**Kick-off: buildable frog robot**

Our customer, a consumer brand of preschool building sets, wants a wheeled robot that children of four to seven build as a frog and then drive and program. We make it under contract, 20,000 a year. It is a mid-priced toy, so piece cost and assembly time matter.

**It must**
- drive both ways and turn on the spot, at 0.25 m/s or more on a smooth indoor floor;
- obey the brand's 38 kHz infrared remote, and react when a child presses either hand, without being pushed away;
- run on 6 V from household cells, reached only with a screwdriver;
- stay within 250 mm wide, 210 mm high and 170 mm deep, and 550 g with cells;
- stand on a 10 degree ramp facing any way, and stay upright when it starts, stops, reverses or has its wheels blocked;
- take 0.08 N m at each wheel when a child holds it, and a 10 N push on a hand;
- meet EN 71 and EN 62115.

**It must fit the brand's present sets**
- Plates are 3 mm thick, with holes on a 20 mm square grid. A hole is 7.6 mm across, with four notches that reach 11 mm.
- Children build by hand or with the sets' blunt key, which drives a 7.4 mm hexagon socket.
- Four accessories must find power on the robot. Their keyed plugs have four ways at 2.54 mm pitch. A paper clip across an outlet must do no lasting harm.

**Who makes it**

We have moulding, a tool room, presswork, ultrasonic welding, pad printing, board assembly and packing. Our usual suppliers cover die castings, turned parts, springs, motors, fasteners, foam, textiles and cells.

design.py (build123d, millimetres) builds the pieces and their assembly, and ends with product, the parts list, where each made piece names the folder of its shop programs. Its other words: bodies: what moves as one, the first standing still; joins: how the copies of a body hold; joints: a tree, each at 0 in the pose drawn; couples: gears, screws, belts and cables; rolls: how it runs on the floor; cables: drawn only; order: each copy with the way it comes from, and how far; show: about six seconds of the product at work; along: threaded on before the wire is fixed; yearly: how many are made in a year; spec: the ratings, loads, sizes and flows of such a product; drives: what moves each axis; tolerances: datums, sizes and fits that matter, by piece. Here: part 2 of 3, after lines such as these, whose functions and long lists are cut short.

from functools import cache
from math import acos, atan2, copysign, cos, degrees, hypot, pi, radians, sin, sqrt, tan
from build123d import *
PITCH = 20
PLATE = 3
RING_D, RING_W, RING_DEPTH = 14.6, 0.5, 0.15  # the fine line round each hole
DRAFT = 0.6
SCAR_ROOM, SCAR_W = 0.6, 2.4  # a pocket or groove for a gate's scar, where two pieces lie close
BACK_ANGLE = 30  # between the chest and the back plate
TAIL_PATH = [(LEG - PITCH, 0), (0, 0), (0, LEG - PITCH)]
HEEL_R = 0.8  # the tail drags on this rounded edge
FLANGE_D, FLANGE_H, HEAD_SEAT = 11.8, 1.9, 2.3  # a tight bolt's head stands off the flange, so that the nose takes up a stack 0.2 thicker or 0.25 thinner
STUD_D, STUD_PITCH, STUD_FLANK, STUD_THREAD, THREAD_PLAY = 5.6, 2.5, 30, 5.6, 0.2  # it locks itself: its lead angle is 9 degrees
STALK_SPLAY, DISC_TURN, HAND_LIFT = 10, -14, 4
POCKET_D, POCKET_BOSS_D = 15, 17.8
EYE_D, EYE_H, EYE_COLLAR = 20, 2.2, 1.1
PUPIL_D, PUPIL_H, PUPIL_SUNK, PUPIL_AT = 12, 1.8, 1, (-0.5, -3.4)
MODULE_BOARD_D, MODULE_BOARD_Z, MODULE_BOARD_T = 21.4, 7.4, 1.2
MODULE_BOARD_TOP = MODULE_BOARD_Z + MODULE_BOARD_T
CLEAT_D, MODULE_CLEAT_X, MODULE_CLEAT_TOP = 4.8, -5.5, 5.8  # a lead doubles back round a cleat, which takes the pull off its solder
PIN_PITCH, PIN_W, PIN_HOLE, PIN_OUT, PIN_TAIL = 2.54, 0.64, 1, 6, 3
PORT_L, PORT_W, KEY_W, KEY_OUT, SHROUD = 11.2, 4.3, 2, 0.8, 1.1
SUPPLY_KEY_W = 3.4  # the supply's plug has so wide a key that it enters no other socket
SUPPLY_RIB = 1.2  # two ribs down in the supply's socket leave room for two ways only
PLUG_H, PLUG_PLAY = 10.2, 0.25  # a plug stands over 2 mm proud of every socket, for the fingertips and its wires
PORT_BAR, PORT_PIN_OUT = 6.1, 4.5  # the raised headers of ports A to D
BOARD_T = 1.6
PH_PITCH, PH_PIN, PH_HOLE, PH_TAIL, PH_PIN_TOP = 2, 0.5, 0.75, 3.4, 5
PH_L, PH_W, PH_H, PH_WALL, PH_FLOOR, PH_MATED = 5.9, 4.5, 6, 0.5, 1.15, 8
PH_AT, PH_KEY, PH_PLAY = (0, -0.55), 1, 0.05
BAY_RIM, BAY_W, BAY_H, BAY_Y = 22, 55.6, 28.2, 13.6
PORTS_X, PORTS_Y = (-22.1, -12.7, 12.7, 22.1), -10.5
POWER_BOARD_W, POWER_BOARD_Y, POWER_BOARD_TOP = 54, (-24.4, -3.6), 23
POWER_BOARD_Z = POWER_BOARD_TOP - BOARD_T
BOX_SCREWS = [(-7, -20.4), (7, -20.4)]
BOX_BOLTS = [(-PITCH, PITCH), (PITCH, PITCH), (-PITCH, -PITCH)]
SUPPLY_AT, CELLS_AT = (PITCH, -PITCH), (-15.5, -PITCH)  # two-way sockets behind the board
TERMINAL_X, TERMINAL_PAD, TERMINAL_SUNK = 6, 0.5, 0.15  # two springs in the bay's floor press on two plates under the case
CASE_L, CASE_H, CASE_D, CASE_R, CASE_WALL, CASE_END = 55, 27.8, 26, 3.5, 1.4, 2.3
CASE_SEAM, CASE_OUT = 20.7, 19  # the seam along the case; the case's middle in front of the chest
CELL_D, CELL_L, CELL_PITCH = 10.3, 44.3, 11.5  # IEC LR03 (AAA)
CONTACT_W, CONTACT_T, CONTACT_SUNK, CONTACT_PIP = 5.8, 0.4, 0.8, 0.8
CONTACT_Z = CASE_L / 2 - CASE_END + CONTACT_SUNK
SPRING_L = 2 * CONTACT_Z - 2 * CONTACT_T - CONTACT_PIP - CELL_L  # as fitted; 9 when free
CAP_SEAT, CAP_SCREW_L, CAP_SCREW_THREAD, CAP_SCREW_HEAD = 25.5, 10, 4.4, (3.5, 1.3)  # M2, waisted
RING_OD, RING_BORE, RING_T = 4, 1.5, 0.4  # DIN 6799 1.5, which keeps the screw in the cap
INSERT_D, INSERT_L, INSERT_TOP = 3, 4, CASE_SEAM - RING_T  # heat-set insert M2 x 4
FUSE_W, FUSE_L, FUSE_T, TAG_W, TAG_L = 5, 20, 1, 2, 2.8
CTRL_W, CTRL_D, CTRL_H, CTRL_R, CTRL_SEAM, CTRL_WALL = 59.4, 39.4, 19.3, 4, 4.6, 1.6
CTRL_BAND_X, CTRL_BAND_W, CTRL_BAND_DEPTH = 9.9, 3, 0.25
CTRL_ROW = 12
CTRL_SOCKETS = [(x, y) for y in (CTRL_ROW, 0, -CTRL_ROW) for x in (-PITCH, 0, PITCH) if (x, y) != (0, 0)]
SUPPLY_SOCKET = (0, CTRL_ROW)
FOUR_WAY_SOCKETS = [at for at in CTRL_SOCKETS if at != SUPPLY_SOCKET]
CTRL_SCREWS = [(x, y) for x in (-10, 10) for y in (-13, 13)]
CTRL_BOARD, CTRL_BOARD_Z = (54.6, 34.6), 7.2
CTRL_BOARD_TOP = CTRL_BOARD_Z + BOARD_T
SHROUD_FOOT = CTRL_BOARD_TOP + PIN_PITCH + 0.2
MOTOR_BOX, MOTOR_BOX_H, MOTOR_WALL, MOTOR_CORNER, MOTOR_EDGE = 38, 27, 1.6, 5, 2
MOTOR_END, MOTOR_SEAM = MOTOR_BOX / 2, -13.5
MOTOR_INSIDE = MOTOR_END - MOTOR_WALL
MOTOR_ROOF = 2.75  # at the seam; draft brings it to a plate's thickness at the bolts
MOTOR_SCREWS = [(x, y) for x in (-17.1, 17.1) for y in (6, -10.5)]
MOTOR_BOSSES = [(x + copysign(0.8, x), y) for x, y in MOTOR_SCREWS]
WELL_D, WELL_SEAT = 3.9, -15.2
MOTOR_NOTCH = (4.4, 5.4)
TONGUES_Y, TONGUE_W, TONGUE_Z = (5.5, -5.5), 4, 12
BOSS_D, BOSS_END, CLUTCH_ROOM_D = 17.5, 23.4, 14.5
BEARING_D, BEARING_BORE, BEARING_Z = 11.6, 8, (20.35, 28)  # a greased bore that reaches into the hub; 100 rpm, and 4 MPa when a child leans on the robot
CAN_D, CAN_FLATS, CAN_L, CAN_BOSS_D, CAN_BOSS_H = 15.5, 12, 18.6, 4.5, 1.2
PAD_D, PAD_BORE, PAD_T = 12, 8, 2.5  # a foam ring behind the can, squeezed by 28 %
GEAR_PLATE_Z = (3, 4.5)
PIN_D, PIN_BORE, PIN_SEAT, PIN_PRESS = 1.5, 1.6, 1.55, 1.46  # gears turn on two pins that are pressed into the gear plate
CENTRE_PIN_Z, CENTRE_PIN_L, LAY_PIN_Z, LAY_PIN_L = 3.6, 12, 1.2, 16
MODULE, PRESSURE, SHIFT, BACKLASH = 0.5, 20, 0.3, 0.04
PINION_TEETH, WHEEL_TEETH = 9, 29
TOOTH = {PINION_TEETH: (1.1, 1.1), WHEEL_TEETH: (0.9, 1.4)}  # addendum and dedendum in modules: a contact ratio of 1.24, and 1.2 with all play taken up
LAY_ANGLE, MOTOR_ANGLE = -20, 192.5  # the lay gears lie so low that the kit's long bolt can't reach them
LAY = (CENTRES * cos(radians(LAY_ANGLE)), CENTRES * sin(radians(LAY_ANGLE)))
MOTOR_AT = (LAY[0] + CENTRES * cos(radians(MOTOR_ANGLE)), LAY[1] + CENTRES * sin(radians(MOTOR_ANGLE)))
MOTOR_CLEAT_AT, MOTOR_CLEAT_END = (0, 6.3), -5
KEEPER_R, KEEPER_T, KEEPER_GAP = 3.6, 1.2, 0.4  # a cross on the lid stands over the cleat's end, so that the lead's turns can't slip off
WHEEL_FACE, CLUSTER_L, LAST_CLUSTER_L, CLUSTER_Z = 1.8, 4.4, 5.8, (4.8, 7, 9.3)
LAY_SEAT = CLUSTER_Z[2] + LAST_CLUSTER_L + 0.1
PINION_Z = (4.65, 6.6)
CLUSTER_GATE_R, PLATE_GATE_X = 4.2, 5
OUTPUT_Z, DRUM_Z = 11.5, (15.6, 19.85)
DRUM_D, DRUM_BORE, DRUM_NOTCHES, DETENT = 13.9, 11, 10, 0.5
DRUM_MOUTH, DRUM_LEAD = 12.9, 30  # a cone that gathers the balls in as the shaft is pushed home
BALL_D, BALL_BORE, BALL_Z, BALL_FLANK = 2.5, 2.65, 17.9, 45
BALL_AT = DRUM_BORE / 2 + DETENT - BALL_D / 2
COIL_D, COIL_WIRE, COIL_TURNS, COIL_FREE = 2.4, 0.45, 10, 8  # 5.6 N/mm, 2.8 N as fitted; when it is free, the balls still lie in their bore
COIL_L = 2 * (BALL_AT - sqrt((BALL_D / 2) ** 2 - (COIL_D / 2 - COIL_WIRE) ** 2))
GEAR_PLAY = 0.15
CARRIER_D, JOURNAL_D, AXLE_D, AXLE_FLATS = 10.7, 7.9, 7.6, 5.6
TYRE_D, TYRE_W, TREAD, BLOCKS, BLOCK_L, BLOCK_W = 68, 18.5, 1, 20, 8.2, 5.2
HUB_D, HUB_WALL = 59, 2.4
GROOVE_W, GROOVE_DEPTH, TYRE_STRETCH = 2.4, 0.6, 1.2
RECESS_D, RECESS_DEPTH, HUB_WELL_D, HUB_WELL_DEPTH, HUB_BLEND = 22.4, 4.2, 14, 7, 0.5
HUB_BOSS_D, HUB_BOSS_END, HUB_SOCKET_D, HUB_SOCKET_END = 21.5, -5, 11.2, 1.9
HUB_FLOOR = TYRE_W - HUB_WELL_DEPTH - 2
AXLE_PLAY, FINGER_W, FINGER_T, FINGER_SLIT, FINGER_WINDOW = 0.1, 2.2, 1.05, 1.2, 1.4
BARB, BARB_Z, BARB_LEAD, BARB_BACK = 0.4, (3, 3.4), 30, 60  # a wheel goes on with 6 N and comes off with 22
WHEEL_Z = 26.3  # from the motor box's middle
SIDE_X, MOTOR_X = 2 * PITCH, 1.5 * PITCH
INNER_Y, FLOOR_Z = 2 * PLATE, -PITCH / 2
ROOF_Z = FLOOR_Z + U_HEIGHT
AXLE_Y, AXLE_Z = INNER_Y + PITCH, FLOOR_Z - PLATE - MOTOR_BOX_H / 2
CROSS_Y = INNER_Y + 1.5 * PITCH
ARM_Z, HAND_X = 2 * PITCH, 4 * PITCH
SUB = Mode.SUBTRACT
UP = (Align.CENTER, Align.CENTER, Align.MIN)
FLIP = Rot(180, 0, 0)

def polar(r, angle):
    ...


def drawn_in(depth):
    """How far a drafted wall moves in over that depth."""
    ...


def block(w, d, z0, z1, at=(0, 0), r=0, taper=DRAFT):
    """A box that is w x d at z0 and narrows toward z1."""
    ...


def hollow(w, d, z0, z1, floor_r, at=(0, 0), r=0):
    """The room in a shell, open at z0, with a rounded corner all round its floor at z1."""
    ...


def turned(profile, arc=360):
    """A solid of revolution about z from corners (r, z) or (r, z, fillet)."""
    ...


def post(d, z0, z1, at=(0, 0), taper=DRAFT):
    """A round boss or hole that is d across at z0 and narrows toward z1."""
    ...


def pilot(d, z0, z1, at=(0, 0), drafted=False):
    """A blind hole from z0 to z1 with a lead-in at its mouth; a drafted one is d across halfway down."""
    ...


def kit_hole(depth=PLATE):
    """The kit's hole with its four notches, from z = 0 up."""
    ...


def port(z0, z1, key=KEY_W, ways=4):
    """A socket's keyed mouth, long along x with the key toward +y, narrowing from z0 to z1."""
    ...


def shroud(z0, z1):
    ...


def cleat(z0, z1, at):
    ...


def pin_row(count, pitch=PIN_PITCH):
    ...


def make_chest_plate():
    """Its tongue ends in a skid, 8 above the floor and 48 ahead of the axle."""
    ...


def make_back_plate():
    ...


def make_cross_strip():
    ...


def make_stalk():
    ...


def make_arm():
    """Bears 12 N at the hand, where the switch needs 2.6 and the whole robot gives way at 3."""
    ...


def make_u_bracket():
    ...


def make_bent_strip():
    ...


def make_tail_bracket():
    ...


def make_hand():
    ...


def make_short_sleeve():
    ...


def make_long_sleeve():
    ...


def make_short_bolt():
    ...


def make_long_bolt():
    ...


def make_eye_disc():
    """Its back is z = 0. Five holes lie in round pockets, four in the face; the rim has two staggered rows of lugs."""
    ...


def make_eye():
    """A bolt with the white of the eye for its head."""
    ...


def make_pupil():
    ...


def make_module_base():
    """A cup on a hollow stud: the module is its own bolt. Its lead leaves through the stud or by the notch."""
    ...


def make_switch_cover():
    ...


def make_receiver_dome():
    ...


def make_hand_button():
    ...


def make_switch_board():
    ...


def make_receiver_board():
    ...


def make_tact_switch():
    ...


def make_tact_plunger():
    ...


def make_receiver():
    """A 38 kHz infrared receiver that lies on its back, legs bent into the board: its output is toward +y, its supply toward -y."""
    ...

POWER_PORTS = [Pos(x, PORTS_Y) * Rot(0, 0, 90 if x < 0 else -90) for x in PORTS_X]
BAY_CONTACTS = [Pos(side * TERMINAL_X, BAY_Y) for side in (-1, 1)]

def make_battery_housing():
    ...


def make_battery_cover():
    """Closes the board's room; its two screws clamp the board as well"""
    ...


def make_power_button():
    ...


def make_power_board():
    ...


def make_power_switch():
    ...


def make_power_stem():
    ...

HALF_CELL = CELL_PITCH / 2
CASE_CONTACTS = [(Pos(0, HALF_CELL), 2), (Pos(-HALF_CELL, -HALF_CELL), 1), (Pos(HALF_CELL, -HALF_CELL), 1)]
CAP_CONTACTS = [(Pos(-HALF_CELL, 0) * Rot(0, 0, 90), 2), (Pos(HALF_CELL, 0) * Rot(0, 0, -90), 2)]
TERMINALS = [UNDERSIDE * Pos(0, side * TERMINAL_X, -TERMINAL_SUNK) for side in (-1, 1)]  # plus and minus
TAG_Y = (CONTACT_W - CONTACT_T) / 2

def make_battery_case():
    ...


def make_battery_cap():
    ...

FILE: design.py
def make_cap_screw():
    """Its ring slides on the waist and can't pass the thread."""
    head, high, waist = CAP_SCREW_HEAD[0] / 2, CAP_SCREW_HEAD[1], CAP_SCREW_THREAD - CAP_SCREW_L
    with BuildPart() as screw:
        add(turned([(0, -CAP_SCREW_L), (0.8, -CAP_SCREW_L), (1, 0.2 - CAP_SCREW_L), (1, waist), (RING_BORE / 2, waist), (RING_BORE / 2, 0), (head, 0), (head, high, 0.6), (0, high)]))
        add(cross_recess(2, high), mode=SUB)
    return screw.part


def make_retaining_ring():
    with BuildPart() as ring:
        add(turned([(RING_BORE / 2, 0), (RING_OD / 2, 0), (RING_OD / 2, RING_T), (RING_BORE / 2, RING_T)]))
        add(block(RING_OD / 2, RING_BORE - 0.2, 0, RING_T, (RING_OD / 4, 0), taper=0), mode=SUB)
    return ring.part


def make_insert():
    return turned([(1, 0), (INSERT_D / 2, 0), (INSERT_D / 2, -INSERT_L), (1, -INSERT_L)])


def make_terminal():
    with BuildPart() as plate:
        Box(CONTACT_W, CONTACT_W, CONTACT_T, align=UP)
        add(block(TAG_W, CONTACT_T, 0, -TAG_L, (0, TAG_Y), taper=0))
    return plate.part


def make_cell_fuse():
    """A strap that lies along the case's wall, between two cells; its end is soldered to the plus terminal's tag."""
    return block(FUSE_W, FUSE_L, -CASE_WALL + TERMINAL_SUNK - 0.05, -CASE_WALL + TERMINAL_SUNK - 0.05 - FUSE_T, (0, TAG_Y - (CONTACT_T + FUSE_L) / 2), taper=0)


def contact(poles, spring=SPRING_L):
    """A plated contact plate with a pip for each plus pole and a conical spring for each minus pole."""
    with BuildPart() as plate:
        Box(CONTACT_W + (len(poles) - 1) * CELL_PITCH, CONTACT_W, CONTACT_T, align=UP)
        for k, pole in enumerate(poles):
            with Locations(((k - (len(poles) - 1) / 2) * CELL_PITCH, 0, CONTACT_T)):
                add(turned([(0, 0), (2, 0), (1.4, CONTACT_PIP), (0, CONTACT_PIP)] if pole == "+" else [(2.2, 0), (2.7, 0), (1.8, spring + 0.2), (1.3, spring + 0.2)]))
    return plate.part


def make_bridge_contact():
    return contact("+-")


def make_plus_contact():
    return contact("+")


def make_minus_contact():
    return contact("-")


def make_bay_contact():
    return contact("-", CASE_OUT - CASE_D / 2 + drawn_in(CASE_SEAM) + TERMINAL_SUNK - PLATE + CONTACT_SUNK - 2 * CONTACT_T)


def make_cell():
    r, shoulder = CELL_D / 2, CELL_L - 1.2
    return turned([(0, 0), (r, 0, 0.5), (r, shoulder, 0.5), (1.85, shoulder), (1.85, CELL_L), (0, CELL_L)])


# ---------------------------------------------------------------- controller

def controller_room(z):
    return hollow(CTRL_W - 2 * CTRL_WALL, CTRL_D - 2 * CTRL_WALL, CTRL_SEAM, z, CTRL_WALL / 2, r=CTRL_R - CTRL_WALL)


def controller_ports(z):
    return [port(CTRL_H, z, SUPPLY_KEY_W if at == SUPPLY_SOCKET else KEY_W).moved(Pos(*at)) for at in CTRL_SOCKETS]


def make_controller_base():
    seat = CTRL_BOARD_Z - 1.6
    with BuildPart() as base:
        add(block(CTRL_W, CTRL_D, CTRL_SEAM, 0, r=CTRL_R))
        fillet(base.edges().group_by(Axis.Z)[0], 0.6)
        add(controller_room(PLATE), mode=SUB)
        with BuildSketch(Plane.XY.offset(PLATE)):  # a lip that locates the cover
            RectangleRounded(CTRL_W - 2 * CTRL_WALL + 0.4, CTRL_D - 2 * CTRL_WALL + 0.4, CTRL_R - CTRL_WALL)
            RectangleRounded(CTRL_W - 2 * CTRL_WALL - 2.2, CTRL_D - 2 * CTRL_WALL - 2.2, 1.3, mode=SUB)
        extrude(amount=CTRL_SEAM - PLATE)
        with BuildSketch(Plane.XY.offset(CTRL_SEAM)):
            RectangleRounded(CTRL_W - 2 * CTRL_WALL - 0.2, CTRL_D - 2 * CTRL_WALL - 0.2, CTRL_R - CTRL_WALL - 0.1)
            RectangleRounded(CTRL_W - 2 * CTRL_WALL - 2.2, CTRL_D - 2 * CTRL_WALL - 2.2, 1.3, mode=SUB)
        extrude(amount=1.2)
        for at in CTRL_SCREWS:
            add(post(7.2, PLATE, CTRL_BOARD_Z, at))
            add(post(4.8, 0, seat, at), mode=SUB)
            add(post(2.5, seat, CTRL_BOARD_Z, at, taper=0), mode=SUB)
        with GridLocations(2 * PITCH, PITCH, 2, 2):
            add(kit_hole(), mode=SUB)
    return base.part


def make_controller_cover():
    with BuildPart() as cover:
        add(block(CTRL_W, CTRL_D, CTRL_SEAM, CTRL_H, r=CTRL_R))
        fillet(cover.edges().group_by(Axis.Z)[-1], 2)
        for side in (-1, 1):  # two shallow bands run over the top and down the long sides
            half, lean = CTRL_D / 2 - CTRL_BAND_DEPTH, drawn_in(CTRL_H - CTRL_SEAM)
            with BuildSketch(Plane.YZ.offset(side * CTRL_BAND_X)) as band:
                with BuildLine():
                    Polyline((-half, CTRL_SEAM), (lean - half, CTRL_H - CTRL_BAND_DEPTH), (half - lean, CTRL_H - CTRL_BAND_DEPTH), (half, CTRL_SEAM),
                             (CTRL_D, CTRL_SEAM), (0, 3 * CTRL_H), (-CTRL_D, CTRL_SEAM), close=True)
                make_face()
                fillet(band.vertices().filter_by_position(Axis.Y, CTRL_H - 1, CTRL_H), 1.8)
            extrude(amount=CTRL_BAND_W / 2, both=True, mode=SUB)
        add(controller_room(CTRL_H - CTRL_WALL), mode=SUB)
        with Locations(*CTRL_SOCKETS):
            add(shroud(CTRL_H - CTRL_WALL + 0.2, SHROUD_FOOT))
        add(controller_ports(CTRL_BOARD_TOP), mode=SUB)
        with Locations(SUPPLY_SOCKET):
            for side in (-1, 1):
                add(block(PIN_PITCH + 0.4, SUPPLY_RIB, SHROUD_FOOT, CTRL_H - CTRL_WALL, (side * (PORT_L - PIN_PITCH + 0.4) / 2, 0)))
        for at in CTRL_SCREWS:
            add(post(4.7, CTRL_H - 1, CTRL_BOARD_TOP, at))
            add(pilot(1.75, CTRL_BOARD_TOP, CTRL_H - CTRL_WALL - 0.2, at, drafted=True), mode=SUB)
    return cover.part


def make_controller_board():
    with BuildPart() as board:
        with BuildSketch():
            RectangleRounded(*CTRL_BOARD, 2)
            with Locations(*CTRL_SCREWS):
                Circle(1.25, mode=SUB)
            with Locations(*[(x + u, y) for x, y in CTRL_SOCKETS for u, _ in pin_row(2 if (x, y) == SUPPLY_SOCKET else 4)]):
                Circle(PIN_HOLE / 2, mode=SUB)
        extrude(amount=BOARD_T)
    return board.part


def make_header(count, bar=PIN_PITCH, out=PIN_OUT):
    with BuildPart() as header:
        Box(count * PIN_PITCH, PIN_PITCH, bar, align=UP)
        with Locations(*[(x, 0, -PIN_TAIL) for x, _ in pin_row(count)]):
            Box(PIN_W, PIN_W, PIN_TAIL + bar + out, align=UP)
    return header.part


def make_supply_socket():
    """A two-way header in a keyed shroud of its own."""
    with BuildPart() as socket:
        add(block(PORT_L - 2 * PIN_PITCH + 1.4, PORT_W + KEY_OUT + 1.4, 0, PIN_PITCH + PIN_OUT, (0, KEY_OUT / 2), taper=0))
        add(port(PIN_PITCH + PIN_OUT, PIN_PITCH, SUPPLY_KEY_W, 2), mode=SUB)
        add(make_header(2))
    return socket.part


def make_plug(count, key=KEY_W):
    """A keyed housing, standing on its header's bar. One of two ways takes a socket's middle pins, and passes through a kit hole."""
    length = PORT_L - (4 - count) * PIN_PITCH - 2 * PLUG_PLAY
    with BuildPart() as plug:
        add(block(length, PORT_W - 2 * PLUG_PLAY, 0, PLUG_H, r=0.6, taper=0))
        add(block(key - 2 * PLUG_PLAY, 2 * KEY_OUT, 0, PLUG_H - 2, (0, PORT_W / 2 - PLUG_PLAY), taper=0))
        with Locations(*pin_row(count)):
            Box(PIN_W - 0.02, PIN_W - 0.02, PIN_OUT + 0.5, align=UP, mode=SUB)
    return plug.part


def make_cell_socket():
    """JST B2B-PH-K, with the slot for its plug's rib."""
    with BuildPart() as socket:
        add(block(PH_L, PH_W, 0, PH_H, PH_AT, taper=0))
        add(block(PH_L - 2 * PH_WALL, PH_W - 2 * PH_WALL, PH_H, PH_FLOOR, PH_AT, taper=0), mode=SUB)
        add(block(PH_KEY, PH_W, PH_H, PH_FLOOR, taper=0).moved(Pos(0, PH_W / 2)), mode=SUB)
        for at in pin_row(2, PH_PITCH):
            add(block(PH_PIN, PH_PIN, -PH_TAIL, PH_PIN_TOP, at, taper=0))
    return socket.part


def make_cell_plug():
    """JST PHR-2, as it sits in its socket."""
    inset = 2 * (PH_WALL + PH_PLAY)
    with BuildPart() as plug:
        add(block(PH_L - inset, PH_W - inset, PH_FLOOR, PH_MATED, PH_AT, taper=0))
        add(block(PH_L - 2 * PH_PLAY, PH_W, PH_MATED - 1, PH_MATED, PH_AT, taper=0))
        add(block(PH_KEY - 2 * PH_PLAY, PH_W / 2, PH_FLOOR, PH_MATED, (0, PH_AT[1] + PH_W / 4), taper=0))
        for at in pin_row(2, PH_PITCH):
            add(block(PH_PIN - 0.02, PH_PIN - 0.02, PH_FLOOR, PH_PIN_TOP + 0.5, at, taper=0), mode=SUB)
    return plug.part


# ---------------------------------------------------------------- motor box

def motor_shell(end, wall=0, roof=0):
    """The outside of the case (end 1) or lid (end -1); with a wall, the room in it. The case's outer top is square to the bolts."""
    seam = Plane((0, 0, MOTOR_SEAM), (1, 0, 0), (0, 0, end))
    z = end * (MOTOR_END - wall)
    with BuildPart() as shell:
        add(block(MOTOR_BOX - 2 * wall, MOTOR_BOX_H - wall - roof, MOTOR_SEAM - end * MOTOR_CORNER, z, (0, (wall - roof) / 2), taper=0))
        sides = shell.faces().filter_by(Axis.Z, reverse=True).sort_by(Axis.Y)
        draft(sides if wall or end < 0 else sides[:-1], seam, DRAFT if end > 0 else 2 * DRAFT)
        fillet([e for e in shell.edges() if abs(e.center().Z - z) < 0.01 and abs(e.tangent_at(0).Y) > 0.9], MOTOR_CORNER - wall)
        if not wall:
            fillet([e for e in shell.edges() if abs(e.center().Y) > MOTOR_BOX_H / 2 - 1 and end * (e.center().Z - MOTOR_SEAM) > 1 - MOTOR_CORNER], MOTOR_EDGE)
        split(bisect_by=seam)
    return shell.part


def motor_notches():
    width, depth = MOTOR_NOTCH
    return [block(8, width, 0, depth, (side * MOTOR_BOX / 2, 0), taper=1).moved(Pos(0, MOTOR_BOX_H / 2, 0) * Rot(90, 0, 0)) for side in (-1, 1)]


def motor_bolt_holes():
    return [kit_hole(PLATE + 0.5).moved(Pos(x, MOTOR_BOX_H / 2, PITCH / 2) * Rot(90, 0, 0)) for x in (-PITCH / 2, PITCH / 2)]


def make_motor_case():
    inner = MOTOR_BOX / 2 - MOTOR_WALL
    with BuildPart() as ribs:
        for at in MOTOR_BOSSES:  # screw bosses, joined to the walls over their whole length
            add(block(6, 4.4, MOTOR_END, MOTOR_SEAM, at, r=2))
        add(block(11, 3.8, MOTOR_END, LAY_SEAT, (LAY[0] + 3.75, LAY[1]), r=1.8))  # seats the lay pin
        add(post(MODULE * WHEEL_TEETH + 1.5, OUTPUT_Z, DRUM_Z[0] + 0.4), mode=SUB)
        add(post(CLUTCH_ROOM_D + 0.1, DRUM_Z[0], MOTOR_INSIDE), mode=SUB)
        for w, d, at in ((1.4, 4, (0, MOTOR_BOX_H / 2 - PLATE)), (4, 1.4, (-inner, -2)), *[(1.4, 4, (x, MOTOR_WALL - MOTOR_BOX_H / 2)) for x in (-8, 3)]):
            add(block(w, d, MOTOR_END, GEAR_PLATE_Z[1], at))  # the gear plate lies on these
    with BuildPart() as room:
        add(motor_shell(1, MOTOR_WALL, MOTOR_ROOF))
        add(ribs.part, mode=SUB)
    with BuildPart() as case:
        add(motor_shell(1))
        add([post(BOSS_D, MOTOR_END, BOSS_END, taper=1), post(BEARING_D, BOSS_END, BEARING_Z[1], taper=1)])
        add(room.part, mode=SUB)
        bore, (start, end) = BEARING_BORE / 2, BEARING_Z
        add(turned([(0, MOTOR_INSIDE), (CLUTCH_ROOM_D / 2, MOTOR_INSIDE), (CLUTCH_ROOM_D / 2 - drawn_in(start - MOTOR_INSIDE), start), (bore + 0.4, start),
                    (bore + drawn_in(end - start - 0.3), start + 0.3), (bore, end), (0, end)]), mode=SUB)
        add(pilot(PIN_SEAT, LAY_SEAT, LAY_PIN_Z + LAY_PIN_L + GEAR_PLAY, LAY), mode=SUB)
        for at in MOTOR_SCREWS:
            add(pilot(1.35, MOTOR_SEAM, MOTOR_SEAM + 6, at, drafted=True), mode=SUB)
        add(motor_notches() + motor_bolt_holes(), mode=SUB)
        add(block(2 * SCAR_W, 2 * SCAR_ROOM, MOTOR_SEAM, GEAR_PLATE_Z[1] + SCAR_ROOM, (PLATE_GATE_X, MOTOR_BOX_H / 2 - MOTOR_ROOF), r=0.5), mode=SUB)  # clears the gear plate's gate
        for side in (-1, 1):  # shallow tongues toward the outer end
            with BuildSketch(Plane.YZ.offset(side * (MOTOR_BOX / 2 - drawn_in(TONGUE_Z - MOTOR_SEAM) - 0.3))):
                with Locations(*[(y, TONGUE_Z + 5) for y in TONGUES_Y]):
                    SlotOverall(10, TONGUE_W, rotation=90)
            extrude(amount=side, mode=SUB)
    return case.part


def make_motor_lid():
    back = GEAR_PLATE_Z[0] - CAN_L - 0.3
    with BuildPart() as room:
        add(motor_shell(-1, MOTOR_WALL, MOTOR_WALL))
        for at in MOTOR_BOSSES:
            add(block(8, WELL_D + 2.5, -MOTOR_END, MOTOR_SEAM, at, r=2.8), mode=SUB)
    with BuildPart() as lid:
        add(motor_shell(-1))
        add(room.part, mode=SUB)
        add(post(CAN_BOSS_D + 3, -MOTOR_INSIDE, back, MOTOR_AT))  # centres the motor's rear
        add(pilot(CAN_BOSS_D + 0.15, back, -MOTOR_INSIDE, MOTOR_AT), mode=SUB)
        with Locations(MOTOR_CLEAT_AT):  # the keeper; its arm toward the motor is short, and lets the lead pass to the tags
            for w, d, y in ((2 * KEEPER_R, KEEPER_T, 0), (KEEPER_T, KEEPER_R + CLEAT_D / 2, (KEEPER_R - CLEAT_D / 2) / 2)):
                add(block(w, d, -MOTOR_INSIDE, MOTOR_CLEAT_END - KEEPER_GAP, (0, y), r=0.4))
        for side in (-1, 1):  # tongues that locate it in the case
            add(block(1.2, 6, -MOTOR_INSIDE, MOTOR_SEAM + 1.5, (side * (MOTOR_INSIDE - 0.68), -2.2)))
            add(block(1.2, 5.9, -MOTOR_INSIDE + 1.2, MOTOR_SEAM, (side * (MOTOR_INSIDE - 0.3), -2.2)))
        for at in MOTOR_SCREWS:
            add(post(WELL_D + 0.1, -MOTOR_END, WELL_SEAT, at), mode=SUB)
            add(post(1.9, WELL_SEAT, MOTOR_SEAM, at, taper=0), mode=SUB)
        add(post(RING_D, -MOTOR_END, -MOTOR_END + 0.4, taper=10), mode=SUB)
        with PolarLocations(9.3, 8):
            add(post(1, -MOTOR_END, -MOTOR_END + 0.4), mode=SUB)
    return lid.part


def can_section(play=0):
    with BuildSketch() as section:
        with Locations(MOTOR_AT):
            Circle(CAN_D / 2 + play)
            Rectangle(2 * CAN_D, CAN_FLATS + 2 * play, mode=Mode.INTERSECT)
    return section.sketch


def scar_track():
    """A shallow ring in the gear plate, under the path of the first cluster's gate."""
    r, w, top, floor = CLUSTER_GATE_R, SCAR_W / 2, GEAR_PLATE_Z[1], CLUSTER_Z[0] - SCAR_ROOM
    return turned([(r - w, top), (r + w, top), (r + w - 0.3, floor), (r - w + 0.3, floor)]).moved(Pos(*LAY))


def make_gear_plate():
    """Carries the motor, both pins and the cleat of the motor's lead."""
    z0, z1 = GEAR_PLATE_Z
    inset = drawn_in(z1 - MOTOR_SEAM) + 0.1
    top, bottom = MOTOR_BOX_H / 2 - MOTOR_ROOF - inset, MOTOR_WALL - MOTOR_BOX_H / 2 + inset
    with BuildPart() as plate:
        add(block(2 * (MOTOR_INSIDE - inset), top - bottom, z0, z1, (0, (top + bottom) / 2), taper=0))
        add(scar_track(), mode=SUB)
        for at in MOTOR_BOSSES:
            add(block(6.2, 4.6, z0, z1, at, r=1, taper=0), mode=SUB)
        with BuildSketch(Plane.XY.offset(z0)):  # a cradle that keys the can
            add(can_section(1.4))
            add(can_section(0.1), mode=SUB)
            with Locations((MOTOR_AT[0], MOTOR_AT[1] - CAN_FLATS + 2)):
                Rectangle(2 * CAN_D, CAN_FLATS, mode=SUB)
            with Locations(LAY):
                Circle(1.65)
        extrude(amount=-2.8)
        add(cleat(z0, MOTOR_CLEAT_END, MOTOR_CLEAT_AT))
        add(block(8, 1.6, z1, CLUSTER_Z[1] - 0.4, (-4, 0)), rotation=(0, 0, LAY_ANGLE))  # backs the centre pin against the teeth's thrust
        for at, gear, floor in (((0, 0), CLUSTER_Z[1], CENTRE_PIN_Z), (LAY, CLUSTER_Z[0], LAY_PIN_Z)):
            add(post(3.3, z1, gear - 0.1, at))
            add(pilot(PIN_PRESS, gear - 0.1, floor, at), mode=SUB)
        add(pilot(CAN_BOSS_D + 0.1, z0, z1, MOTOR_AT), mode=SUB)
    return plate.part


def make_motor():
    """A 030 can with its two solder tags, in the box's coordinates."""
    front, back = GEAR_PLATE_Z[0], GEAR_PLATE_Z[0] - CAN_L
    with BuildPart() as motor:
        with BuildSketch(Plane.XY.offset(back)):
            add(can_section())
        extrude(amount=CAN_L)
        add(post(CAN_BOSS_D, back - CAN_BOSS_H, front + CAN_BOSS_H, MOTOR_AT, taper=0))
        for side in (-1, 1):
            add(block(1.5, 2.5, back + 1.3, back + 1, (MOTOR_AT[0] + side * 3, MOTOR_AT[1] + CAN_FLATS / 2 + 1), taper=0))
        add(post(PIN_D + 0.06, front + CAN_BOSS_H, back, MOTOR_AT, taper=0), mode=SUB)
    return motor.part


def make_motor_pad():
    """Takes up the tolerances between lid and can, and presses the gear plate on its ribs."""
    return turned([(PAD_BORE / 2, 0), (PAD_D / 2, 0), (PAD_D / 2, PAD_T), (PAD_BORE / 2, PAD_T)])


def make_motor_shaft():
    return post(PIN_D, GEAR_PLATE_Z[0] - CAN_L + 0.1, PINION_Z[1], taper=0)


def gear_outline(teeth):
    """Involute teeth with fully rounded roots, one of them on +x. A pinion's teeth are thickened by as much as a wheel's are thinned."""
    shift, (addendum, dedendum) = SHIFT if teeth == PINION_TEETH else -SHIFT, TOOTH[teeth]
    pitch, angle = MODULE * teeth / 2, radians(PRESSURE)
    base, root, tip = pitch * cos(angle), pitch - MODULE * dedendum, pitch + MODULE * addendum
    involute = lambda a: tan(a) - a
    half = lambda r: degrees((MODULE * (pi / 2 + 2 * shift * tan(angle)) - BACKLASH) / (2 * pitch) + involute(angle) - involute(acos(min(base / r, 1))))
    with BuildSketch() as gear:
        with BuildLine():
            for k in range(teeth):
                a = 360 * k / teeth
                for side in (-1, 1):
                    ThreePointArc(*[polar(r, a + side * half(r)) for r in (base, 0.55 * base + 0.45 * tip, tip)])
                ThreePointArc(*[polar(tip, a + side * half(tip)) for side in (-1, 0, 1)])
                ThreePointArc(polar(base, a + half(base)), polar(root, a + 180 / teeth), polar(base, a + 360 / teeth - half(base)))
        make_face()
    return gear.sketch


def make_motor_pinion():
    with BuildPart() as pinion:
        extrude(gear_outline(PINION_TEETH), amount=PINION_Z[1] - PINION_Z[0])
        add(pilot(PIN_PRESS, 0, CLUSTER_L), mode=SUB)
    return pinion.part


def cluster(length):
    with BuildPart() as gear:
        extrude(gear_outline(WHEEL_TEETH), amount=WHEEL_FACE)
        extrude(gear_outline(PINION_TEETH), amount=length)
        add(pilot(PIN_BORE, 0, length), mode=SUB)
        add(post(SCAR_W, 0, SCAR_ROOM, (CLUSTER_GATE_R, 0), taper=10), mode=SUB)
    return gear.part


def make_cluster_gear():
    return cluster(CLUSTER_L)


def make_last_cluster():
    """When the clutch slips, its longer pinion bears 31 MPa and the output gear's teeth 26, loaded at their tips."""
    return cluster(LAST_CLUSTER_L)


def ball_notch():
    """One notch of the clutch, on +x; the ball lies on both its flanks."""
    apex = BALL_AT + BALL_D / 2 / sin(radians(BALL_FLANK))
    side = [(x, (apex - x) * tan(radians(BALL_FLANK))) for x in (DRUM_BORE / 2 - 0.3, DRUM_BORE / 2 + DETENT + 0.05)]
    return [*[(x, -y) for x, y in side], *side[::-1]]


def make_output_gear():
    """The last wheel, with the notched drum of the slip clutch. It turns on the centre pin, so the shaft's play and the wheel's load don't reach its teeth."""
    face, top = [z - OUTPUT_Z for z in DRUM_Z]
    with BuildPart() as gear:
        extrude(gear_outline(WHEEL_TEETH), amount=face)
        with BuildSketch(Plane.XY.offset(face)):
            Circle(DRUM_D / 2)
            Circle(DRUM_BORE / 2, mode=SUB)
            with PolarLocations(0, DRUM_NOTCHES):
                Polygon(*ball_notch(), align=None, mode=SUB)
        extrude(amount=top - face)
        add(post(DRUM_MOUTH, top, face + 1, taper=DRUM_LEAD), mode=SUB)
        add(turned([(2.1, face), (2.2, WHEEL_FACE), (4.9, WHEEL_FACE), (5, face)]), mode=SUB)
        add(pilot(PIN_BORE, 0, face), mode=SUB)
    return gear.part


def make_clutch_ball():
    with BuildPart() as ball:
        Sphere(BALL_D / 2)
    return ball.part


def make_clutch_spring():
    r = COIL_D / 2
    return turned([(r - COIL_WIRE, 0), (r, 0), (r, COIL_L), (r - COIL_WIRE, COIL_L)])


def axle_section(play=0):
    with BuildSketch() as section:
        Circle((AXLE_D + play) / 2)
        Rectangle(2 * AXLE_D, AXLE_FLATS + play, mode=Mode.INTERSECT)
    return section.sketch


def barb(play=0):
    """A finger's barb on +x, in the hub's coordinates; with play, its notch in the shaft."""
    crest, root = AXLE_D / 2 - BARB - play, AXLE_D / 2 + AXLE_PLAY / 2
    low, high = BARB_Z[0], BARB_Z[1] + 2 * play
    with BuildPart() as wedge:
        with BuildSketch(Plane.XZ):
            with BuildLine():
                Polyline((root, low - (root - crest) / tan(radians(BARB_LEAD))), (crest, low), (crest, high), (root, high + (root - crest) / tan(radians(BARB_BACK))), close=True)
            make_face()
        extrude(amount=AXLE_FLATS if play else FINGER_W / 2, both=True)
    return wedge.part


def make_output_shaft():
    """Its carrier has a cross bore for the clutch's spring and two balls, which ride out of the drum's notches either way at 0.08 N m."""
    low, high, shoulder, end = DRUM_Z[0] + GEAR_PLAY, BEARING_Z[0] - GEAR_PLAY, BEARING_Z[1], WHEEL_Z + HUB_FLOOR
    with BuildPart() as shaft:
        add(turned([(0, low), (CARRIER_D / 2 - 0.3, low), (CARRIER_D / 2, low + 0.3), (CARRIER_D / 2, high), (JOURNAL_D / 2 + drawn_in(shoulder - high), high),
                    (JOURNAL_D / 2, shoulder), (0, shoulder)]))
        with BuildSketch(Plane.XY.offset(shoulder)):
            add(axle_section())
        extrude(amount=end - shoulder)
        chamfer(shaft.edges().group_by(Axis.Z)[-1], 0.5)
        with Locations((0, 0, WHEEL_Z)):
            with PolarLocations(0, 2):
                add(barb(0.1), mode=SUB)
        with BuildSketch(Plane.XZ):
            with Locations((0, BALL_Z)):
                Circle(BALL_BORE / 2)
        extrude(amount=CARRIER_D, both=True, mode=SUB)
        add(post(3, end, high + 0.5), mode=SUB)
    return shaft.part


def make_gear_pin(length):
    r = PIN_D / 2
    return turned([(0, 0), (r - 0.15, 0), (r, 0.15), (r, length - 0.15), (r - 0.15, length), (0, length)])


def cross_recess(d, high):
    return [block(1.1 * d, 0.22 * d, high, 0.3 * high, taper=3).rotate(Axis.Z, angle) for angle in (0, 90)]


def make_screw(d, length):
    """Pan-head screw for plastics, with a cross recess."""
    r, head, high = d / 2, round(1.9 * d, 1) / 2, 0.83 * d
    with BuildPart() as screw:
        add(turned([(0, -length), (0.2 * r, -length), (r, 0.8 * d - length), (r, 0), (head, 0), (head, high, 0.35 * d), (0, high)]))
        add(cross_recess(d, high), mode=SUB)
    return screw.part


# ---------------------------------------------------------------- wheels

def hub_pocket(d, depth, top=TYRE_W):
    """A round pocket with a blended mouth."""
    r, floor = d / 2, top - depth
    return turned([(0, floor), (r - drawn_in(depth), floor), (r, top, HUB_BLEND), (r + 0.6, top), (r + 0.6, top + 0.5), (0, top + 0.5)])


def hub_recess():
    return [hub_pocket(RECESS_D, RECESS_DEPTH), hub_pocket(HUB_WELL_D, HUB_WELL_DEPTH - RECESS_DEPTH, TYRE_W - RECESS_DEPTH)]


def rim_groove(r):
    """The corners of the groove in a rim of that radius, from the outer side inward."""
    mid, floor = TYRE_W / 2, r - GROOVE_DEPTH
    return [(r, mid + GROOVE_W / 2), (floor, mid + 0.4), (floor, mid - 0.4), (r, mid - GROOVE_W / 2)]


def finger_windows():
    """Two small openings in the hub's floor, through which the mould reaches the backs of the barbs"""
    x = (AXLE_D + AXLE_PLAY - FINGER_WINDOW) / 2
    return [block(FINGER_WINDOW, FINGER_W, TYRE_W, BARB_Z[1], (side * x, 0), taper=0) for side in (-1, 1)]


def hub_socket():
    """Two jaws drive the shaft's flats, and two spring fingers between them catch in its notches"""
    with BuildPart() as socket:
        add(post(HUB_SOCKET_D, HUB_FLOOR, HUB_SOCKET_END))
        with BuildSketch(Plane.XY.offset(HUB_SOCKET_END)):
            add(axle_section(AXLE_PLAY))
        extrude(amount=HUB_FLOOR - HUB_SOCKET_END, mode=SUB)
        chamfer(socket.faces().group_by(Axis.Z)[0][0].inner_wires()[0].edges(), 0.3)
        with PolarLocations(0, 2):
            add(block(HUB_SOCKET_D, FINGER_SLIT + 0.2, HUB_SOCKET_END, HUB_FLOOR, (0, (FINGER_W + FINGER_SLIT) / 2)), mode=SUB)
            add(block(2, 2 * FINGER_W, HUB_SOCKET_END, HUB_FLOOR, ((AXLE_D + AXLE_PLAY) / 2 + FINGER_T + 0.9, 0)), mode=SUB)
        for angle in (55, 125, 235, 305):  # ribs tie the jaws to the boss
            add(block(HUB_BOSS_D / 2 - 5.5, 1.4, HUB_FLOOR, HUB_SOCKET_END + 0.5, (HUB_BOSS_D / 4 + 2, 0)), rotation=(0, 0, angle))
    return socket.part

def make_hub():
    r, inside, under = HUB_D / 2, HUB_D / 2 - HUB_WALL, TYRE_W - PLATE
    with BuildPart() as hub:
        boss, ledge = HUB_BOSS_D / 2, TYRE_W - RECESS_DEPTH - 2
        add(turned([(0, TYRE_W), (r, TYRE_W, 0.5), *rim_groove(r), (r, 0, 0.4), (r - 1.4, 0), (inside, 2), (inside - 2 * drawn_in(under), under),
                    (RECESS_D / 2 + 1.4, under), (RECESS_D / 2 + 1.2, ledge), (boss + 0.2, ledge), (boss, HUB_BOSS_END), (boss - 1.4, HUB_BOSS_END), (boss - 1.6, HUB_FLOOR),
                    (0, HUB_FLOOR)]))
        add(hub_socket())
        with PolarLocations(PITCH, 4):
            add(post(POCKET_BOSS_D - 0.6, under, under - PLATE))
        for angle in range(0, 360, 45):  # eight ribs with hollow edges
            with BuildSketch(Plane.XZ.rotated((0, 0, angle + 22.5))):
                with BuildLine():
                    Polyline((inside + 0.4, 2), (inside + 0.4, under + 0.5), (boss - 0.7, under + 0.5), (boss - 0.7, 1))
                    ThreePointArc((boss - 0.7, 1), (PITCH - 2, 8), (inside + 0.4, 2))
                make_face()
            rib = extrude(amount=1, both=True, mode=Mode.PRIVATE)
            add(rib & block(2 * HUB_D, 1.6, TYRE_W, 0).rotate(Axis.Z, angle + 22.5))
        add(hub_recess(), mode=SUB)
        with PolarLocations(PITCH, 4):
            add(hub_pocket(POCKET_D, PLATE), mode=SUB)
            add(kit_hole().moved(Pos(0, 0, under - PLATE)), mode=SUB)
        with PolarLocations(PITCH, 4, 45):
            add(kit_hole().moved(Pos(0, 0, under)), mode=SUB)
        add(finger_windows(), mode=SUB)
        with PolarLocations(0, 2):
            add(barb())
    return hub.part


def make_tyre():
    """Stretched over the rim; its bead lies in the rim's groove."""
    r, bore = TYRE_D / 2, (HUB_D - TYRE_STRETCH) / 2
    with BuildPart() as tyre:
        add(turned([(bore, TYRE_W), *rim_groove(bore), (bore, 0), (r - 0.25, 0, 0.6), (r, BLOCK_L), (r, TYRE_W - BLOCK_L), (r - 0.25, TYRE_W, 0.6)]))
        for z0, z1, start in ((TYRE_W, TYRE_W - BLOCK_L, 0), (0, BLOCK_L, 180 / BLOCKS)):
            with PolarLocations(r - TREAD + 1.8, BLOCKS, start):
                add(block(4, BLOCK_W + 0.4, z0, z1, r=0.5, taper=1.5), mode=SUB)
    return tyre.part


# ---------------------------------------------------------------- places

SIDES = {"left": -1, "right": 1}

# The chest leans back until the tail's heel is on the floor. That puts the centre of mass 21 behind the axle and 82 high: the robot stands on a slope
#   of 14 degrees, and rocks back when it starts or stops dead at full speed
FROM_AXLE = Pos(0, -AXLE_Y, -AXLE_Z)
TO_BEND = Pos(0, CROSS_Y + 1.5 * PITCH, ROOF_Z - PLATE)
TO_BACK = TO_BEND * Rot(BACK_ANGLE - 90, 0, 0) * Pos(0, 0, PLATE)  # y runs down the back plate, z out behind it
TO_TAIL = TO_BACK * Pos(0, 4 * PITCH, 2 * PLATE) * Rot(90, 0, 0)
HEEL = (FROM_AXLE * TO_TAIL * Pos(0, TAIL_PATH[0][0] - HEEL_R, HEEL_R - PLATE)).position
LEAN = degrees(acos((HEEL_R - TYRE_D / 2) / hypot(HEEL.Y, HEEL.Z)) - atan2(HEEL.Y, HEEL.Z))
BODY = Pos(0, 0, TYRE_D / 2) * Rot(-LEAN, 0, 0) * FROM_AXLE


def upright(x, y, z):
    return BODY * Pos(x, y, z)


def facing(x, y, z, turn=0):
    """A place whose z points out of the chest."""
    return upright(x, y, z) * Rot(90, 0, 0) * Rot(0, 0, turn)


def lifted(place, z):
    return place * Pos(0, 0, z)


def meshed(phase, teeth, other, toward):
    """The turn of a gear with `other` teeth that lies at the angle `toward` from one that is turned by `phase`."""
    return toward + 180 + (180 - (phase - toward) * teeth) / other


BOX = facing(0, 0, ARM_Z)
CASE = BOX * Plane((0, BAY_Y, CASE_OUT), (0, 1, 0), (1, 0, 0)).location
CTRL = upright(0, AXLE_Y, ROOF_Z - PLATE)
BEND, BACK, TAIL = BODY * TO_BEND, BODY * TO_BACK, BODY * TO_TAIL
DRIVES = [upright(s * MOTOR_X, AXLE_Y, AXLE_Z) * Plane((0, 0, 0), (0, s, 0), (s, 0, 0)).location for s in SIDES.values()]
SHAFTS = [drive * Rot(0, 0, 90) for drive in DRIVES]
STALKS = [facing(s * SIDE_X, 0, 3 * PITCH, 90 - s * STALK_SPLAY) for s in SIDES.values()]
EYES = [facing(s * (SIDE_X + 2 * PITCH * sin(radians(STALK_SPLAY))), -4 * PLATE, PITCH * (3 + 2 * cos(radians(STALK_SPLAY))), DISC_TURN) for s in SIDES.values()]
HANDS = [facing(-HAND_X, PLATE, ARM_Z, 180 - HAND_LIFT), facing(HAND_X, PLATE, ARM_Z)]
RECEIVER_SEAT = BACK * Pos(SIDE_X, 1.5 * PITCH, PLATE) * Rot(0, 0, 180)
MODULES = [lifted(seat, HEAD_SEAT) for seat in (*HANDS, RECEIVER_SEAT)]

# Where each sleeve's flange bears
STALK_SEATS = [lifted(stalk, PLATE) for stalk in STALKS]
ROOF_SEATS = [upright(s * SIDE_X, CROSS_Y, ROOF_Z + PLATE) for s in SIDES.values()]
EYE_SEATS = [lifted(eye, -PLATE) for eye in EYES]
ARM_SEATS = [facing(s * SIDE_X, 0, ARM_Z) for s in SIDES.values()]
MOTOR_SEATS = [upright(s * SIDE_X, y, FLOOR_Z) for s in SIDES.values() for y in (CROSS_Y - PITCH, CROSS_Y)]
BOX_SEATS = [BOX * Pos(*at, -PLATE) * FLIP for at in BOX_BOLTS]
CTRL_SEATS = [upright(s * PITCH, CROSS_Y, ROOF_Z - 2 * PLATE) * FLIP for s in SIDES.values()]
REAR_SEATS = [BACK * Pos(-SIDE_X, 1.5 * PITCH, PLATE), BACK * Pos(0, 3.5 * PITCH, 2 * PLATE)]
GREEN_SEATS = MOTOR_SEATS + BOX_SEATS + CTRL_SEATS

# The controller's sockets in use, by lead
SOCKETS = {"left motor": (-PITCH, CTRL_ROW), "right motor": (PITCH, CTRL_ROW), "left hand": (-PITCH, 0), "right hand": (PITCH, 0), "supply": SUPPLY_SOCKET,
           "receiver": (PITCH, -CTRL_ROW)}
CELL_SOCKET, LEAD_SOCKET = [BOX * Pos(*at, POWER_BOARD_Z) * FLIP for at in (CELLS_AT, SUPPLY_AT)]
CELLS = [(-HALF_CELL, -HALF_CELL, -1), (-HALF_CELL, HALF_CELL, 1), (HALF_CELL, HALF_CELL, -1), (HALF_CELL, -HALF_CELL, 1)]  # the end at which the plus pole lies

THIRD_TURN = meshed(0, WHEEL_TEETH, PINION_TEETH, LAY_ANGLE)
SECOND_TURN = meshed(THIRD_TURN, WHEEL_TEETH, PINION_TEETH, LAY_ANGLE + 180)
FIRST_TURN = meshed(SECOND_TURN, WHEEL_TEETH, PINION_TEETH, LAY_ANGLE)
MOTOR_TURN = meshed(FIRST_TURN, WHEEL_TEETH, PINION_TEETH, MOTOR_ANGLE)
CLUSTERS = [Pos(*at, z) * Rot(0, 0, turn) for at, z, turn in zip((LAY, (0, 0), LAY), CLUSTER_Z, (FIRST_TURN, SECOND_TURN, THIRD_TURN))]

if __name__ == "__main__":
    u_bracket, bent_strip, stalk, arm, hand = make_u_bracket(), make_bent_strip(), make_stalk(), make_arm(), make_hand()
    long_sleeve, short_sleeve, long_bolt, short_bolt = make_long_sleeve(), make_short_sleeve(), make_long_bolt(), make_short_bolt()
    eye_disc, eye, pupil = make_eye_disc(), make_eye(), make_pupil()
    module_base, switch_cover, hand_button, switch_board = make_module_base(), make_switch_cover(), make_hand_button(), make_switch_board()
    tact_switch, tact_plunger, bridge_contact, cell = make_tact_switch(), make_tact_plunger(), make_bridge_contact(), make_cell()
    header, port_header, small_plug, supply_plug = make_header(4), make_header(4, PORT_BAR, PORT_PIN_OUT), make_plug(2), make_plug(2, SUPPLY_KEY_W)
    terminal, bay_contact = make_terminal(), make_bay_contact()
    shell_screw, motor_screw = make_screw(2.2, 9.5), make_screw(1.7, 6.5)
    motor_case, motor_lid, gear_plate, motor, motor_shaft = make_motor_case(), make_motor_lid(), make_gear_plate(), make_motor(), make_motor_shaft()
    motor_pinion, cluster_gear, last_cluster, output_gear = make_motor_pinion(), make_cluster_gear(), make_last_cluster(), make_output_gear()
    motor_pad, clutch_ball, clutch_spring, output_shaft = make_motor_pad(), make_clutch_ball(), make_clutch_spring(), make_output_shaft()
    centre_pin, lay_pin, hub, tyre = make_gear_pin(CENTRE_PIN_L), make_gear_pin(LAY_PIN_L), make_hub(), make_tyre()
    plugged = [CTRL * Pos(*at, CTRL_BOARD_TOP + PIN_PITCH) for at in SOCKETS.values()]
    assembly = Compound(children=[
        facing(0, PLATE, 1.5 * PITCH) * make_chest_plate(),  # Chest plate-1
        *[upright(s * SIDE_X, INNER_Y, FLOOR_Z) * u_bracket for s in SIDES.values()],  # U bracket
        *[BEND * Pos(s * SIDE_X, 0, 0) * bent_strip for s in SIDES.values()],  # Bent strip
        upright(0, CROSS_Y, ROOF_Z - 2 * PLATE) * make_cross_strip(),  # Cross strip-1
        BACK * Pos(0, 2.5 * PITCH, 0) * make_back_plate(),  # Back plate-1
        TAIL * make_tail_bracket(),  # Tail bracket-1
        *[place * Pos(1.5 * PITCH, 0, 0) * stalk for place in STALKS],  # Stalk
        *[facing(s * 3 * PITCH, 3 * PLATE, ARM_Z) * arm for s in SIDES.values()],  # Arm
        *[lifted(place, -PLATE) * hand for place in HANDS],  # Hand
        *[lifted(place, -2 * PLATE) * eye_disc for place in EYES],  # Eye disc
        *[lifted(seat, HEAD_SEAT) * eye for seat in EYE_SEATS],  # Eye
        *[seat * Pos(*PUPIL_AT, HEAD_SEAT + EYE_COLLAR + EYE_H - PUPIL_SUNK) * pupil for seat in EYE_SEATS],  # Pupil
        *[seat * long_sleeve for seat in STALK_SEATS + ROOF_SEATS + EYE_SEATS],  # Blue sleeve
        *[seat * long_sleeve for seat in ARM_SEATS],  # Red sleeve
        *[seat * short_sleeve for seat in GREEN_SEATS],  # Yellow sleeve
        *[seat * short_sleeve for seat in (*REAR_SEATS, *HANDS, RECEIVER_SEAT)],  # Green sleeve
        *[lifted(seat, HEAD_SEAT) * long_bolt for seat in STALK_SEATS + ROOF_SEATS],  # Red bolt
        *[lifted(seat, HEAD_SEAT) * long_bolt for seat in ARM_SEATS],  # Blue bolt
        *[lifted(seat, HEAD_SEAT) * short_bolt for seat in GREEN_SEATS],  # Green bolt
        *[lifted(seat, HEAD_SEAT) * short_bolt for seat in REAR_SEATS],  # Yellow bolt
        MODULES[0] * module_base,  # Yellow module base-1
        MODULES[1] * module_base,  # Green module base-1
        MODULES[2] * module_base,  # Purple module base-1
        *[place * switch_cover for place in MODULES[:2]],  # Switch cover
        MODULES[0] * hand_button,  # Yellow button-1
        MODULES[1] * hand_button,  # Green button-1
        *[lifted(place, MODULE_BOARD_Z) * switch_board for place in MODULES[:2]],  # Switch board
        *[lifted(place, MODULE_BOARD_TOP) * tact_switch for place in MODULES[:2]],  # Tactile switch
        *[lifted(place, MODULE_BOARD_TOP) * tact_plunger for place in MODULES[:2]],  # Tactile plunger
        MODULES[2] * make_receiver_dome(),  # Receiver dome-1
        lifted(MODULES[2], MODULE_BOARD_Z) * make_receiver_board(),  # Receiver board-1
        lifted(MODULES[2], MODULE_BOARD_TOP) * make_receiver(),  # Infrared receiver-1
        BOX * make_battery_housing(),  # Battery housing-1
        BOX * make_battery_cover(),  # Battery cover-1
        BOX * Pos(0, PORTS_Y) * make_power_button(),  # Power button-1
        lifted(BOX, POWER_BOARD_Z) * make_power_board(),  # Power board-1
        BOX * Pos(0, PORTS_Y, POWER_BOARD_TOP) * make_power_switch(),  # Power switch-1
        BOX * Pos(0, PORTS_Y, POWER_BOARD_TOP) * make_power_stem(),  # Power switch stem-1
        CASE * make_battery_case(),  # Battery case-1
        CASE * make_battery_cap(),  # Battery cap-1
        lifted(CASE, -CONTACT_Z) * CASE_CONTACTS[0][0] * Rot(0, 0, 180) * bridge_contact,  # Bridge contact-1
        *[lifted(CASE, CONTACT_Z) * place * Rot(0, 180, 0) * bridge_contact for place, _ in CAP_CONTACTS],  # Bridge contact
        lifted(CASE, -CONTACT_Z) * CASE_CONTACTS[1][0] * make_plus_contact(),  # Plus contact-1
        lifted(CASE, -CONTACT_Z) * CASE_CONTACTS[2][0] * make_minus_contact(),  # Minus contact-1
        *[CASE * place * terminal for place in TERMINALS],  # Terminal
        CASE * TERMINALS[0] * make_cell_fuse(),  # Cell fuse-1
        lifted(CASE, INSERT_TOP) * make_insert(),  # Insert-1
        lifted(CASE, INSERT_TOP) * make_retaining_ring(),  # Retaining ring-1
        lifted(CASE, CAP_SEAT) * make_cap_screw(),  # Cap screw-1
        *[lifted(BOX, PLATE - CONTACT_SUNK) * place * bay_contact for place in BAY_CONTACTS],  # Bay contact
        *[CASE * Pos(x, y, -end * (CONTACT_Z - CONTACT_T - SPRING_L)) * Rot(90 - 90 * end, 0, 0) * cell for x, y, end in CELLS],  # Cell
        CTRL * make_controller_base(),  # Controller base-1
        CTRL * make_controller_cover(),  # Controller cover-1
        lifted(CTRL, CTRL_BOARD_Z) * make_controller_board(),  # Controller board-1
        *[CTRL * Pos(*at, CTRL_BOARD_TOP) * header for at in FOUR_WAY_SOCKETS],  # Header
        CTRL * Pos(*SUPPLY_SOCKET, CTRL_BOARD_TOP) * make_header(2),  # Supply header-1
        *[lifted(BOX, POWER_BOARD_TOP) * place * port_header for place in POWER_PORTS],  # Port header
        CELL_SOCKET * make_cell_socket(),  # Cell socket-1
        LEAD_SOCKET * make_supply_socket(),  # Supply socket-1
        *[place * small_plug for place in plugged[:4]],  # Small plug
        CELL_SOCKET * make_cell_plug(),  # Cell plug-1
        *[place * supply_plug for place in (plugged[4], lifted(LEAD_SOCKET, PIN_PITCH))],  # Supply plug
        plugged[5] * make_plug(4),  # Plug-1
        *[CTRL * Pos(*at, CTRL_BOARD_Z - 1.6) * FLIP * shell_screw for at in CTRL_SCREWS],  # Shell screw
        *[BOX * Pos(*at, POWER_BOARD_Z - 1.6) * FLIP * shell_screw for at in BOX_SCREWS],  # Shell screw
        *[drive * motor_case for drive in DRIVES],  # Motor case
        *[drive * motor_lid for drive in DRIVES],  # Motor lid
        *[drive * gear_plate for drive in DRIVES],  # Gear plate
        *[drive * motor for drive in DRIVES],  # Motor
        *[drive * Pos(*MOTOR_AT) * motor_shaft for drive in DRIVES],  # Motor shaft
        *[drive * Pos(*MOTOR_AT, PINION_Z[0]) * Rot(0, 0, MOTOR_TURN) * motor_pinion for drive in DRIVES],  # Motor pinion
        *[drive * Pos(*MOTOR_AT, -MOTOR_INSIDE) * motor_pad for drive in DRIVES],  # Motor pad
        *[drive * place * cluster_gear for drive in DRIVES for place in CLUSTERS[:2]],  # Cluster gear
        *[drive * CLUSTERS[2] * last_cluster for drive in DRIVES],  # Last cluster
        *[lifted(drive, OUTPUT_Z) * output_gear for drive in DRIVES],  # Output gear
        *[shaft * output_shaft for shaft in SHAFTS],  # Output shaft
        *[shaft * Pos(0, COIL_L / 2, BALL_Z) * Rot(90, 0, 0) * clutch_spring for shaft in SHAFTS],  # Clutch spring
        *[shaft * Pos(0, y, BALL_Z) * clutch_ball for shaft in SHAFTS for y in (-BALL_AT, BALL_AT)],  # Clutch ball
        *[lifted(drive, CENTRE_PIN_Z) * centre_pin for drive in DRIVES],  # Centre pin
        *[drive * Pos(*LAY, LAY_PIN_Z) * lay_pin for drive in DRIVES],  # Lay pin
        *[drive * Pos(*at, WELL_SEAT) * FLIP * motor_screw for drive in DRIVES for at in MOTOR_SCREWS],  # Motor screw
        *[lifted(shaft, WHEEL_Z) * hub for shaft in SHAFTS],  # Hub
        *[lifted(drive, WHEEL_Z) * tyre for drive in DRIVES],  # Tyre
    ])

# ---------------------------------------------------------------- product

def spot(place, *at):
    return [round(v, 3) for v in (place * Pos(*at)).position]


def way(place, *toward, length=1):
    return [round(v * length, 5) for v in ((place * Pos(*toward)).position - place.position).normalized()]


def copies(piece, *numbers):
    return [f"{piece}-{n}" for n in numbers]


def put(names, place, toward=(0, 0, 1), travel=20):
    return {"put": [names] if isinstance(names, str) else names, "from": way(place, *toward), "travel": travel}


def group(name, first, *steps):
    return {"group": name, "steps": [{"put": [first]}, *steps]}


def moulded(folder, finish, material="ABS", **more):
    return {"folder": folder, "material": material, "finish": finish, **more}


def bought(name, material, finish, grams, **more):
    return {"bought": name, "material": material, "finish": finish, "grams": grams, **more}


def wires(d, colours, points, first=PIN_PITCH, last=PIN_PITCH):
    """Wires side by side through points (place, at, direction, across); they spread to their terminals at both ends."""
    gaps = [first, *[d + 0.05] * (len(points) - 2), last]
    return [{"d": d, "finish": f"{colour} plastic",
             "through": [["frame", spot(place, *(Vector(at) + Vector(across).normalized() * gap * (k - (len(colours) - 1) / 2))), way(place, *along)]
                         for (place, at, along, across), gap in zip(points, gaps)]} for k, colour in enumerate(colours)]


YELLOW, GREEN, ORANGE, RED, BLUE = "#f7d910 plastic", "#3cc832 plastic", "#f0701e plastic", "#d01824 plastic", "#0a46d2 plastic"
GREY, SLATE, PURPLE, WHITE, BLACK = "#8c8a8c plastic", "#58565c plastic", "#6a1e96 plastic", "#f4f2ea plastic", "#28262a plastic"
ACETAL = "acetal (POM)"
MOTOR_NAME = "small brushed DC motor 030, 6 V, 11000 rpm, stall 2.6 mN m at 0.6 A, knurled shaft, with 100 nF capacitor and 0.2 A PTC thermal protector"
TACT_NAME, LATCH_NAME = "tactile switch 12 x 12 x 7.3, through-hole, square head, 2.6 N", "PCB latching push switch 8 x 8, self-locking"
X, Y, Z, BACKWARD, DOWN = (1, 0, 0), (0, 1, 0), (0, 0, 1), (0, -1, 0), (0, 0, -1)

STUDS = {"@left switch": "Yellow module base-1", "@right switch": "Green module base-1", "@receiver": "Purple module base-1", "@left eye": "Eye-1",
         "@right eye": "Eye-2"}  # the piece of a group that is its bolt
TOP_PLUGS, REAR_PLUGS = [*copies("Small plug", 1, 2, 3, 4), "Supply plug-1", "Plug-1"], ["Cell plug-1", "Supply plug-2"]
REAR_SOCKETS = ["Cell socket-1", "Supply socket-1"]
HEADERS = {SUPPLY_SOCKET: "Supply header-1", **{at: f"Header-{n}" for n, at in enumerate(FOUR_WAY_SOCKETS, 1)}}

# Each kit joint: its sleeve, its bolt, its seat, and the last plate of its stack, behind which the sleeve snaps
KIT_JOINTS = [
    *zip(copies("Blue sleeve", *range(1, 7)), [*copies("Red bolt", 1, 2, 3, 4), "@left eye", "@right eye"], STALK_SEATS + ROOF_SEATS + EYE_SEATS,
         copies("U bracket", 1, 2) + copies("Cross strip", 1, 1) + copies("Stalk", 1, 2)),
    *zip(copies("Red sleeve", 1, 2), copies("Blue bolt", 1, 2), ARM_SEATS, copies("Arm", 1, 2)),
    *zip(copies("Yellow sleeve", *range(1, 10)), copies("Green bolt", *range(1, 10)), GREEN_SEATS,
         copies("Motor case", 1, 1, 2, 2) + copies("Battery housing", 1, 1) + ["Battery cover-1"] + copies("Controller base", 1, 1)),
    *zip(copies("Green sleeve", *range(1, 6)), [*copies("Yellow bolt", 1, 2), "@left switch", "@right switch", "@receiver"], (*REAR_SEATS, *HANDS, RECEIVER_SEAT),
         ["Bent strip-1", "Back plate-1", "Arm-1", "Arm-2", "Bent strip-2"]),
]


def bolted(piece, *numbers):
    """Snap each sleeve through its plates, and screw its bolt in."""
    return [step for sleeve_name, bolt_name, seat, _ in KIT_JOINTS if sleeve_name in copies(piece, *numbers)
            for step in (put(sleeve_name, seat, travel=15), {**put(bolt_name, seat, travel=15), "lead": STUD_PITCH, "at": spot(seat, 0, 0, 0)})]


bodies, joints, couples, drives, factory_steps = {"frame": ["Chest plate-1"]}, [], [], [], []
# A sleeve's legs snap behind the last plate and are wedged on the bolt's nose. A bolt touches only its sleeve, so a plate that swivels can't undo it
joins = [[sleeve_name, other, how] for sleeve_name, bolt_name, _, plate in KIT_JOINTS for other, how in ((plate, "snap"), (STUDS.get(bolt_name, bolt_name), "clamp"))]
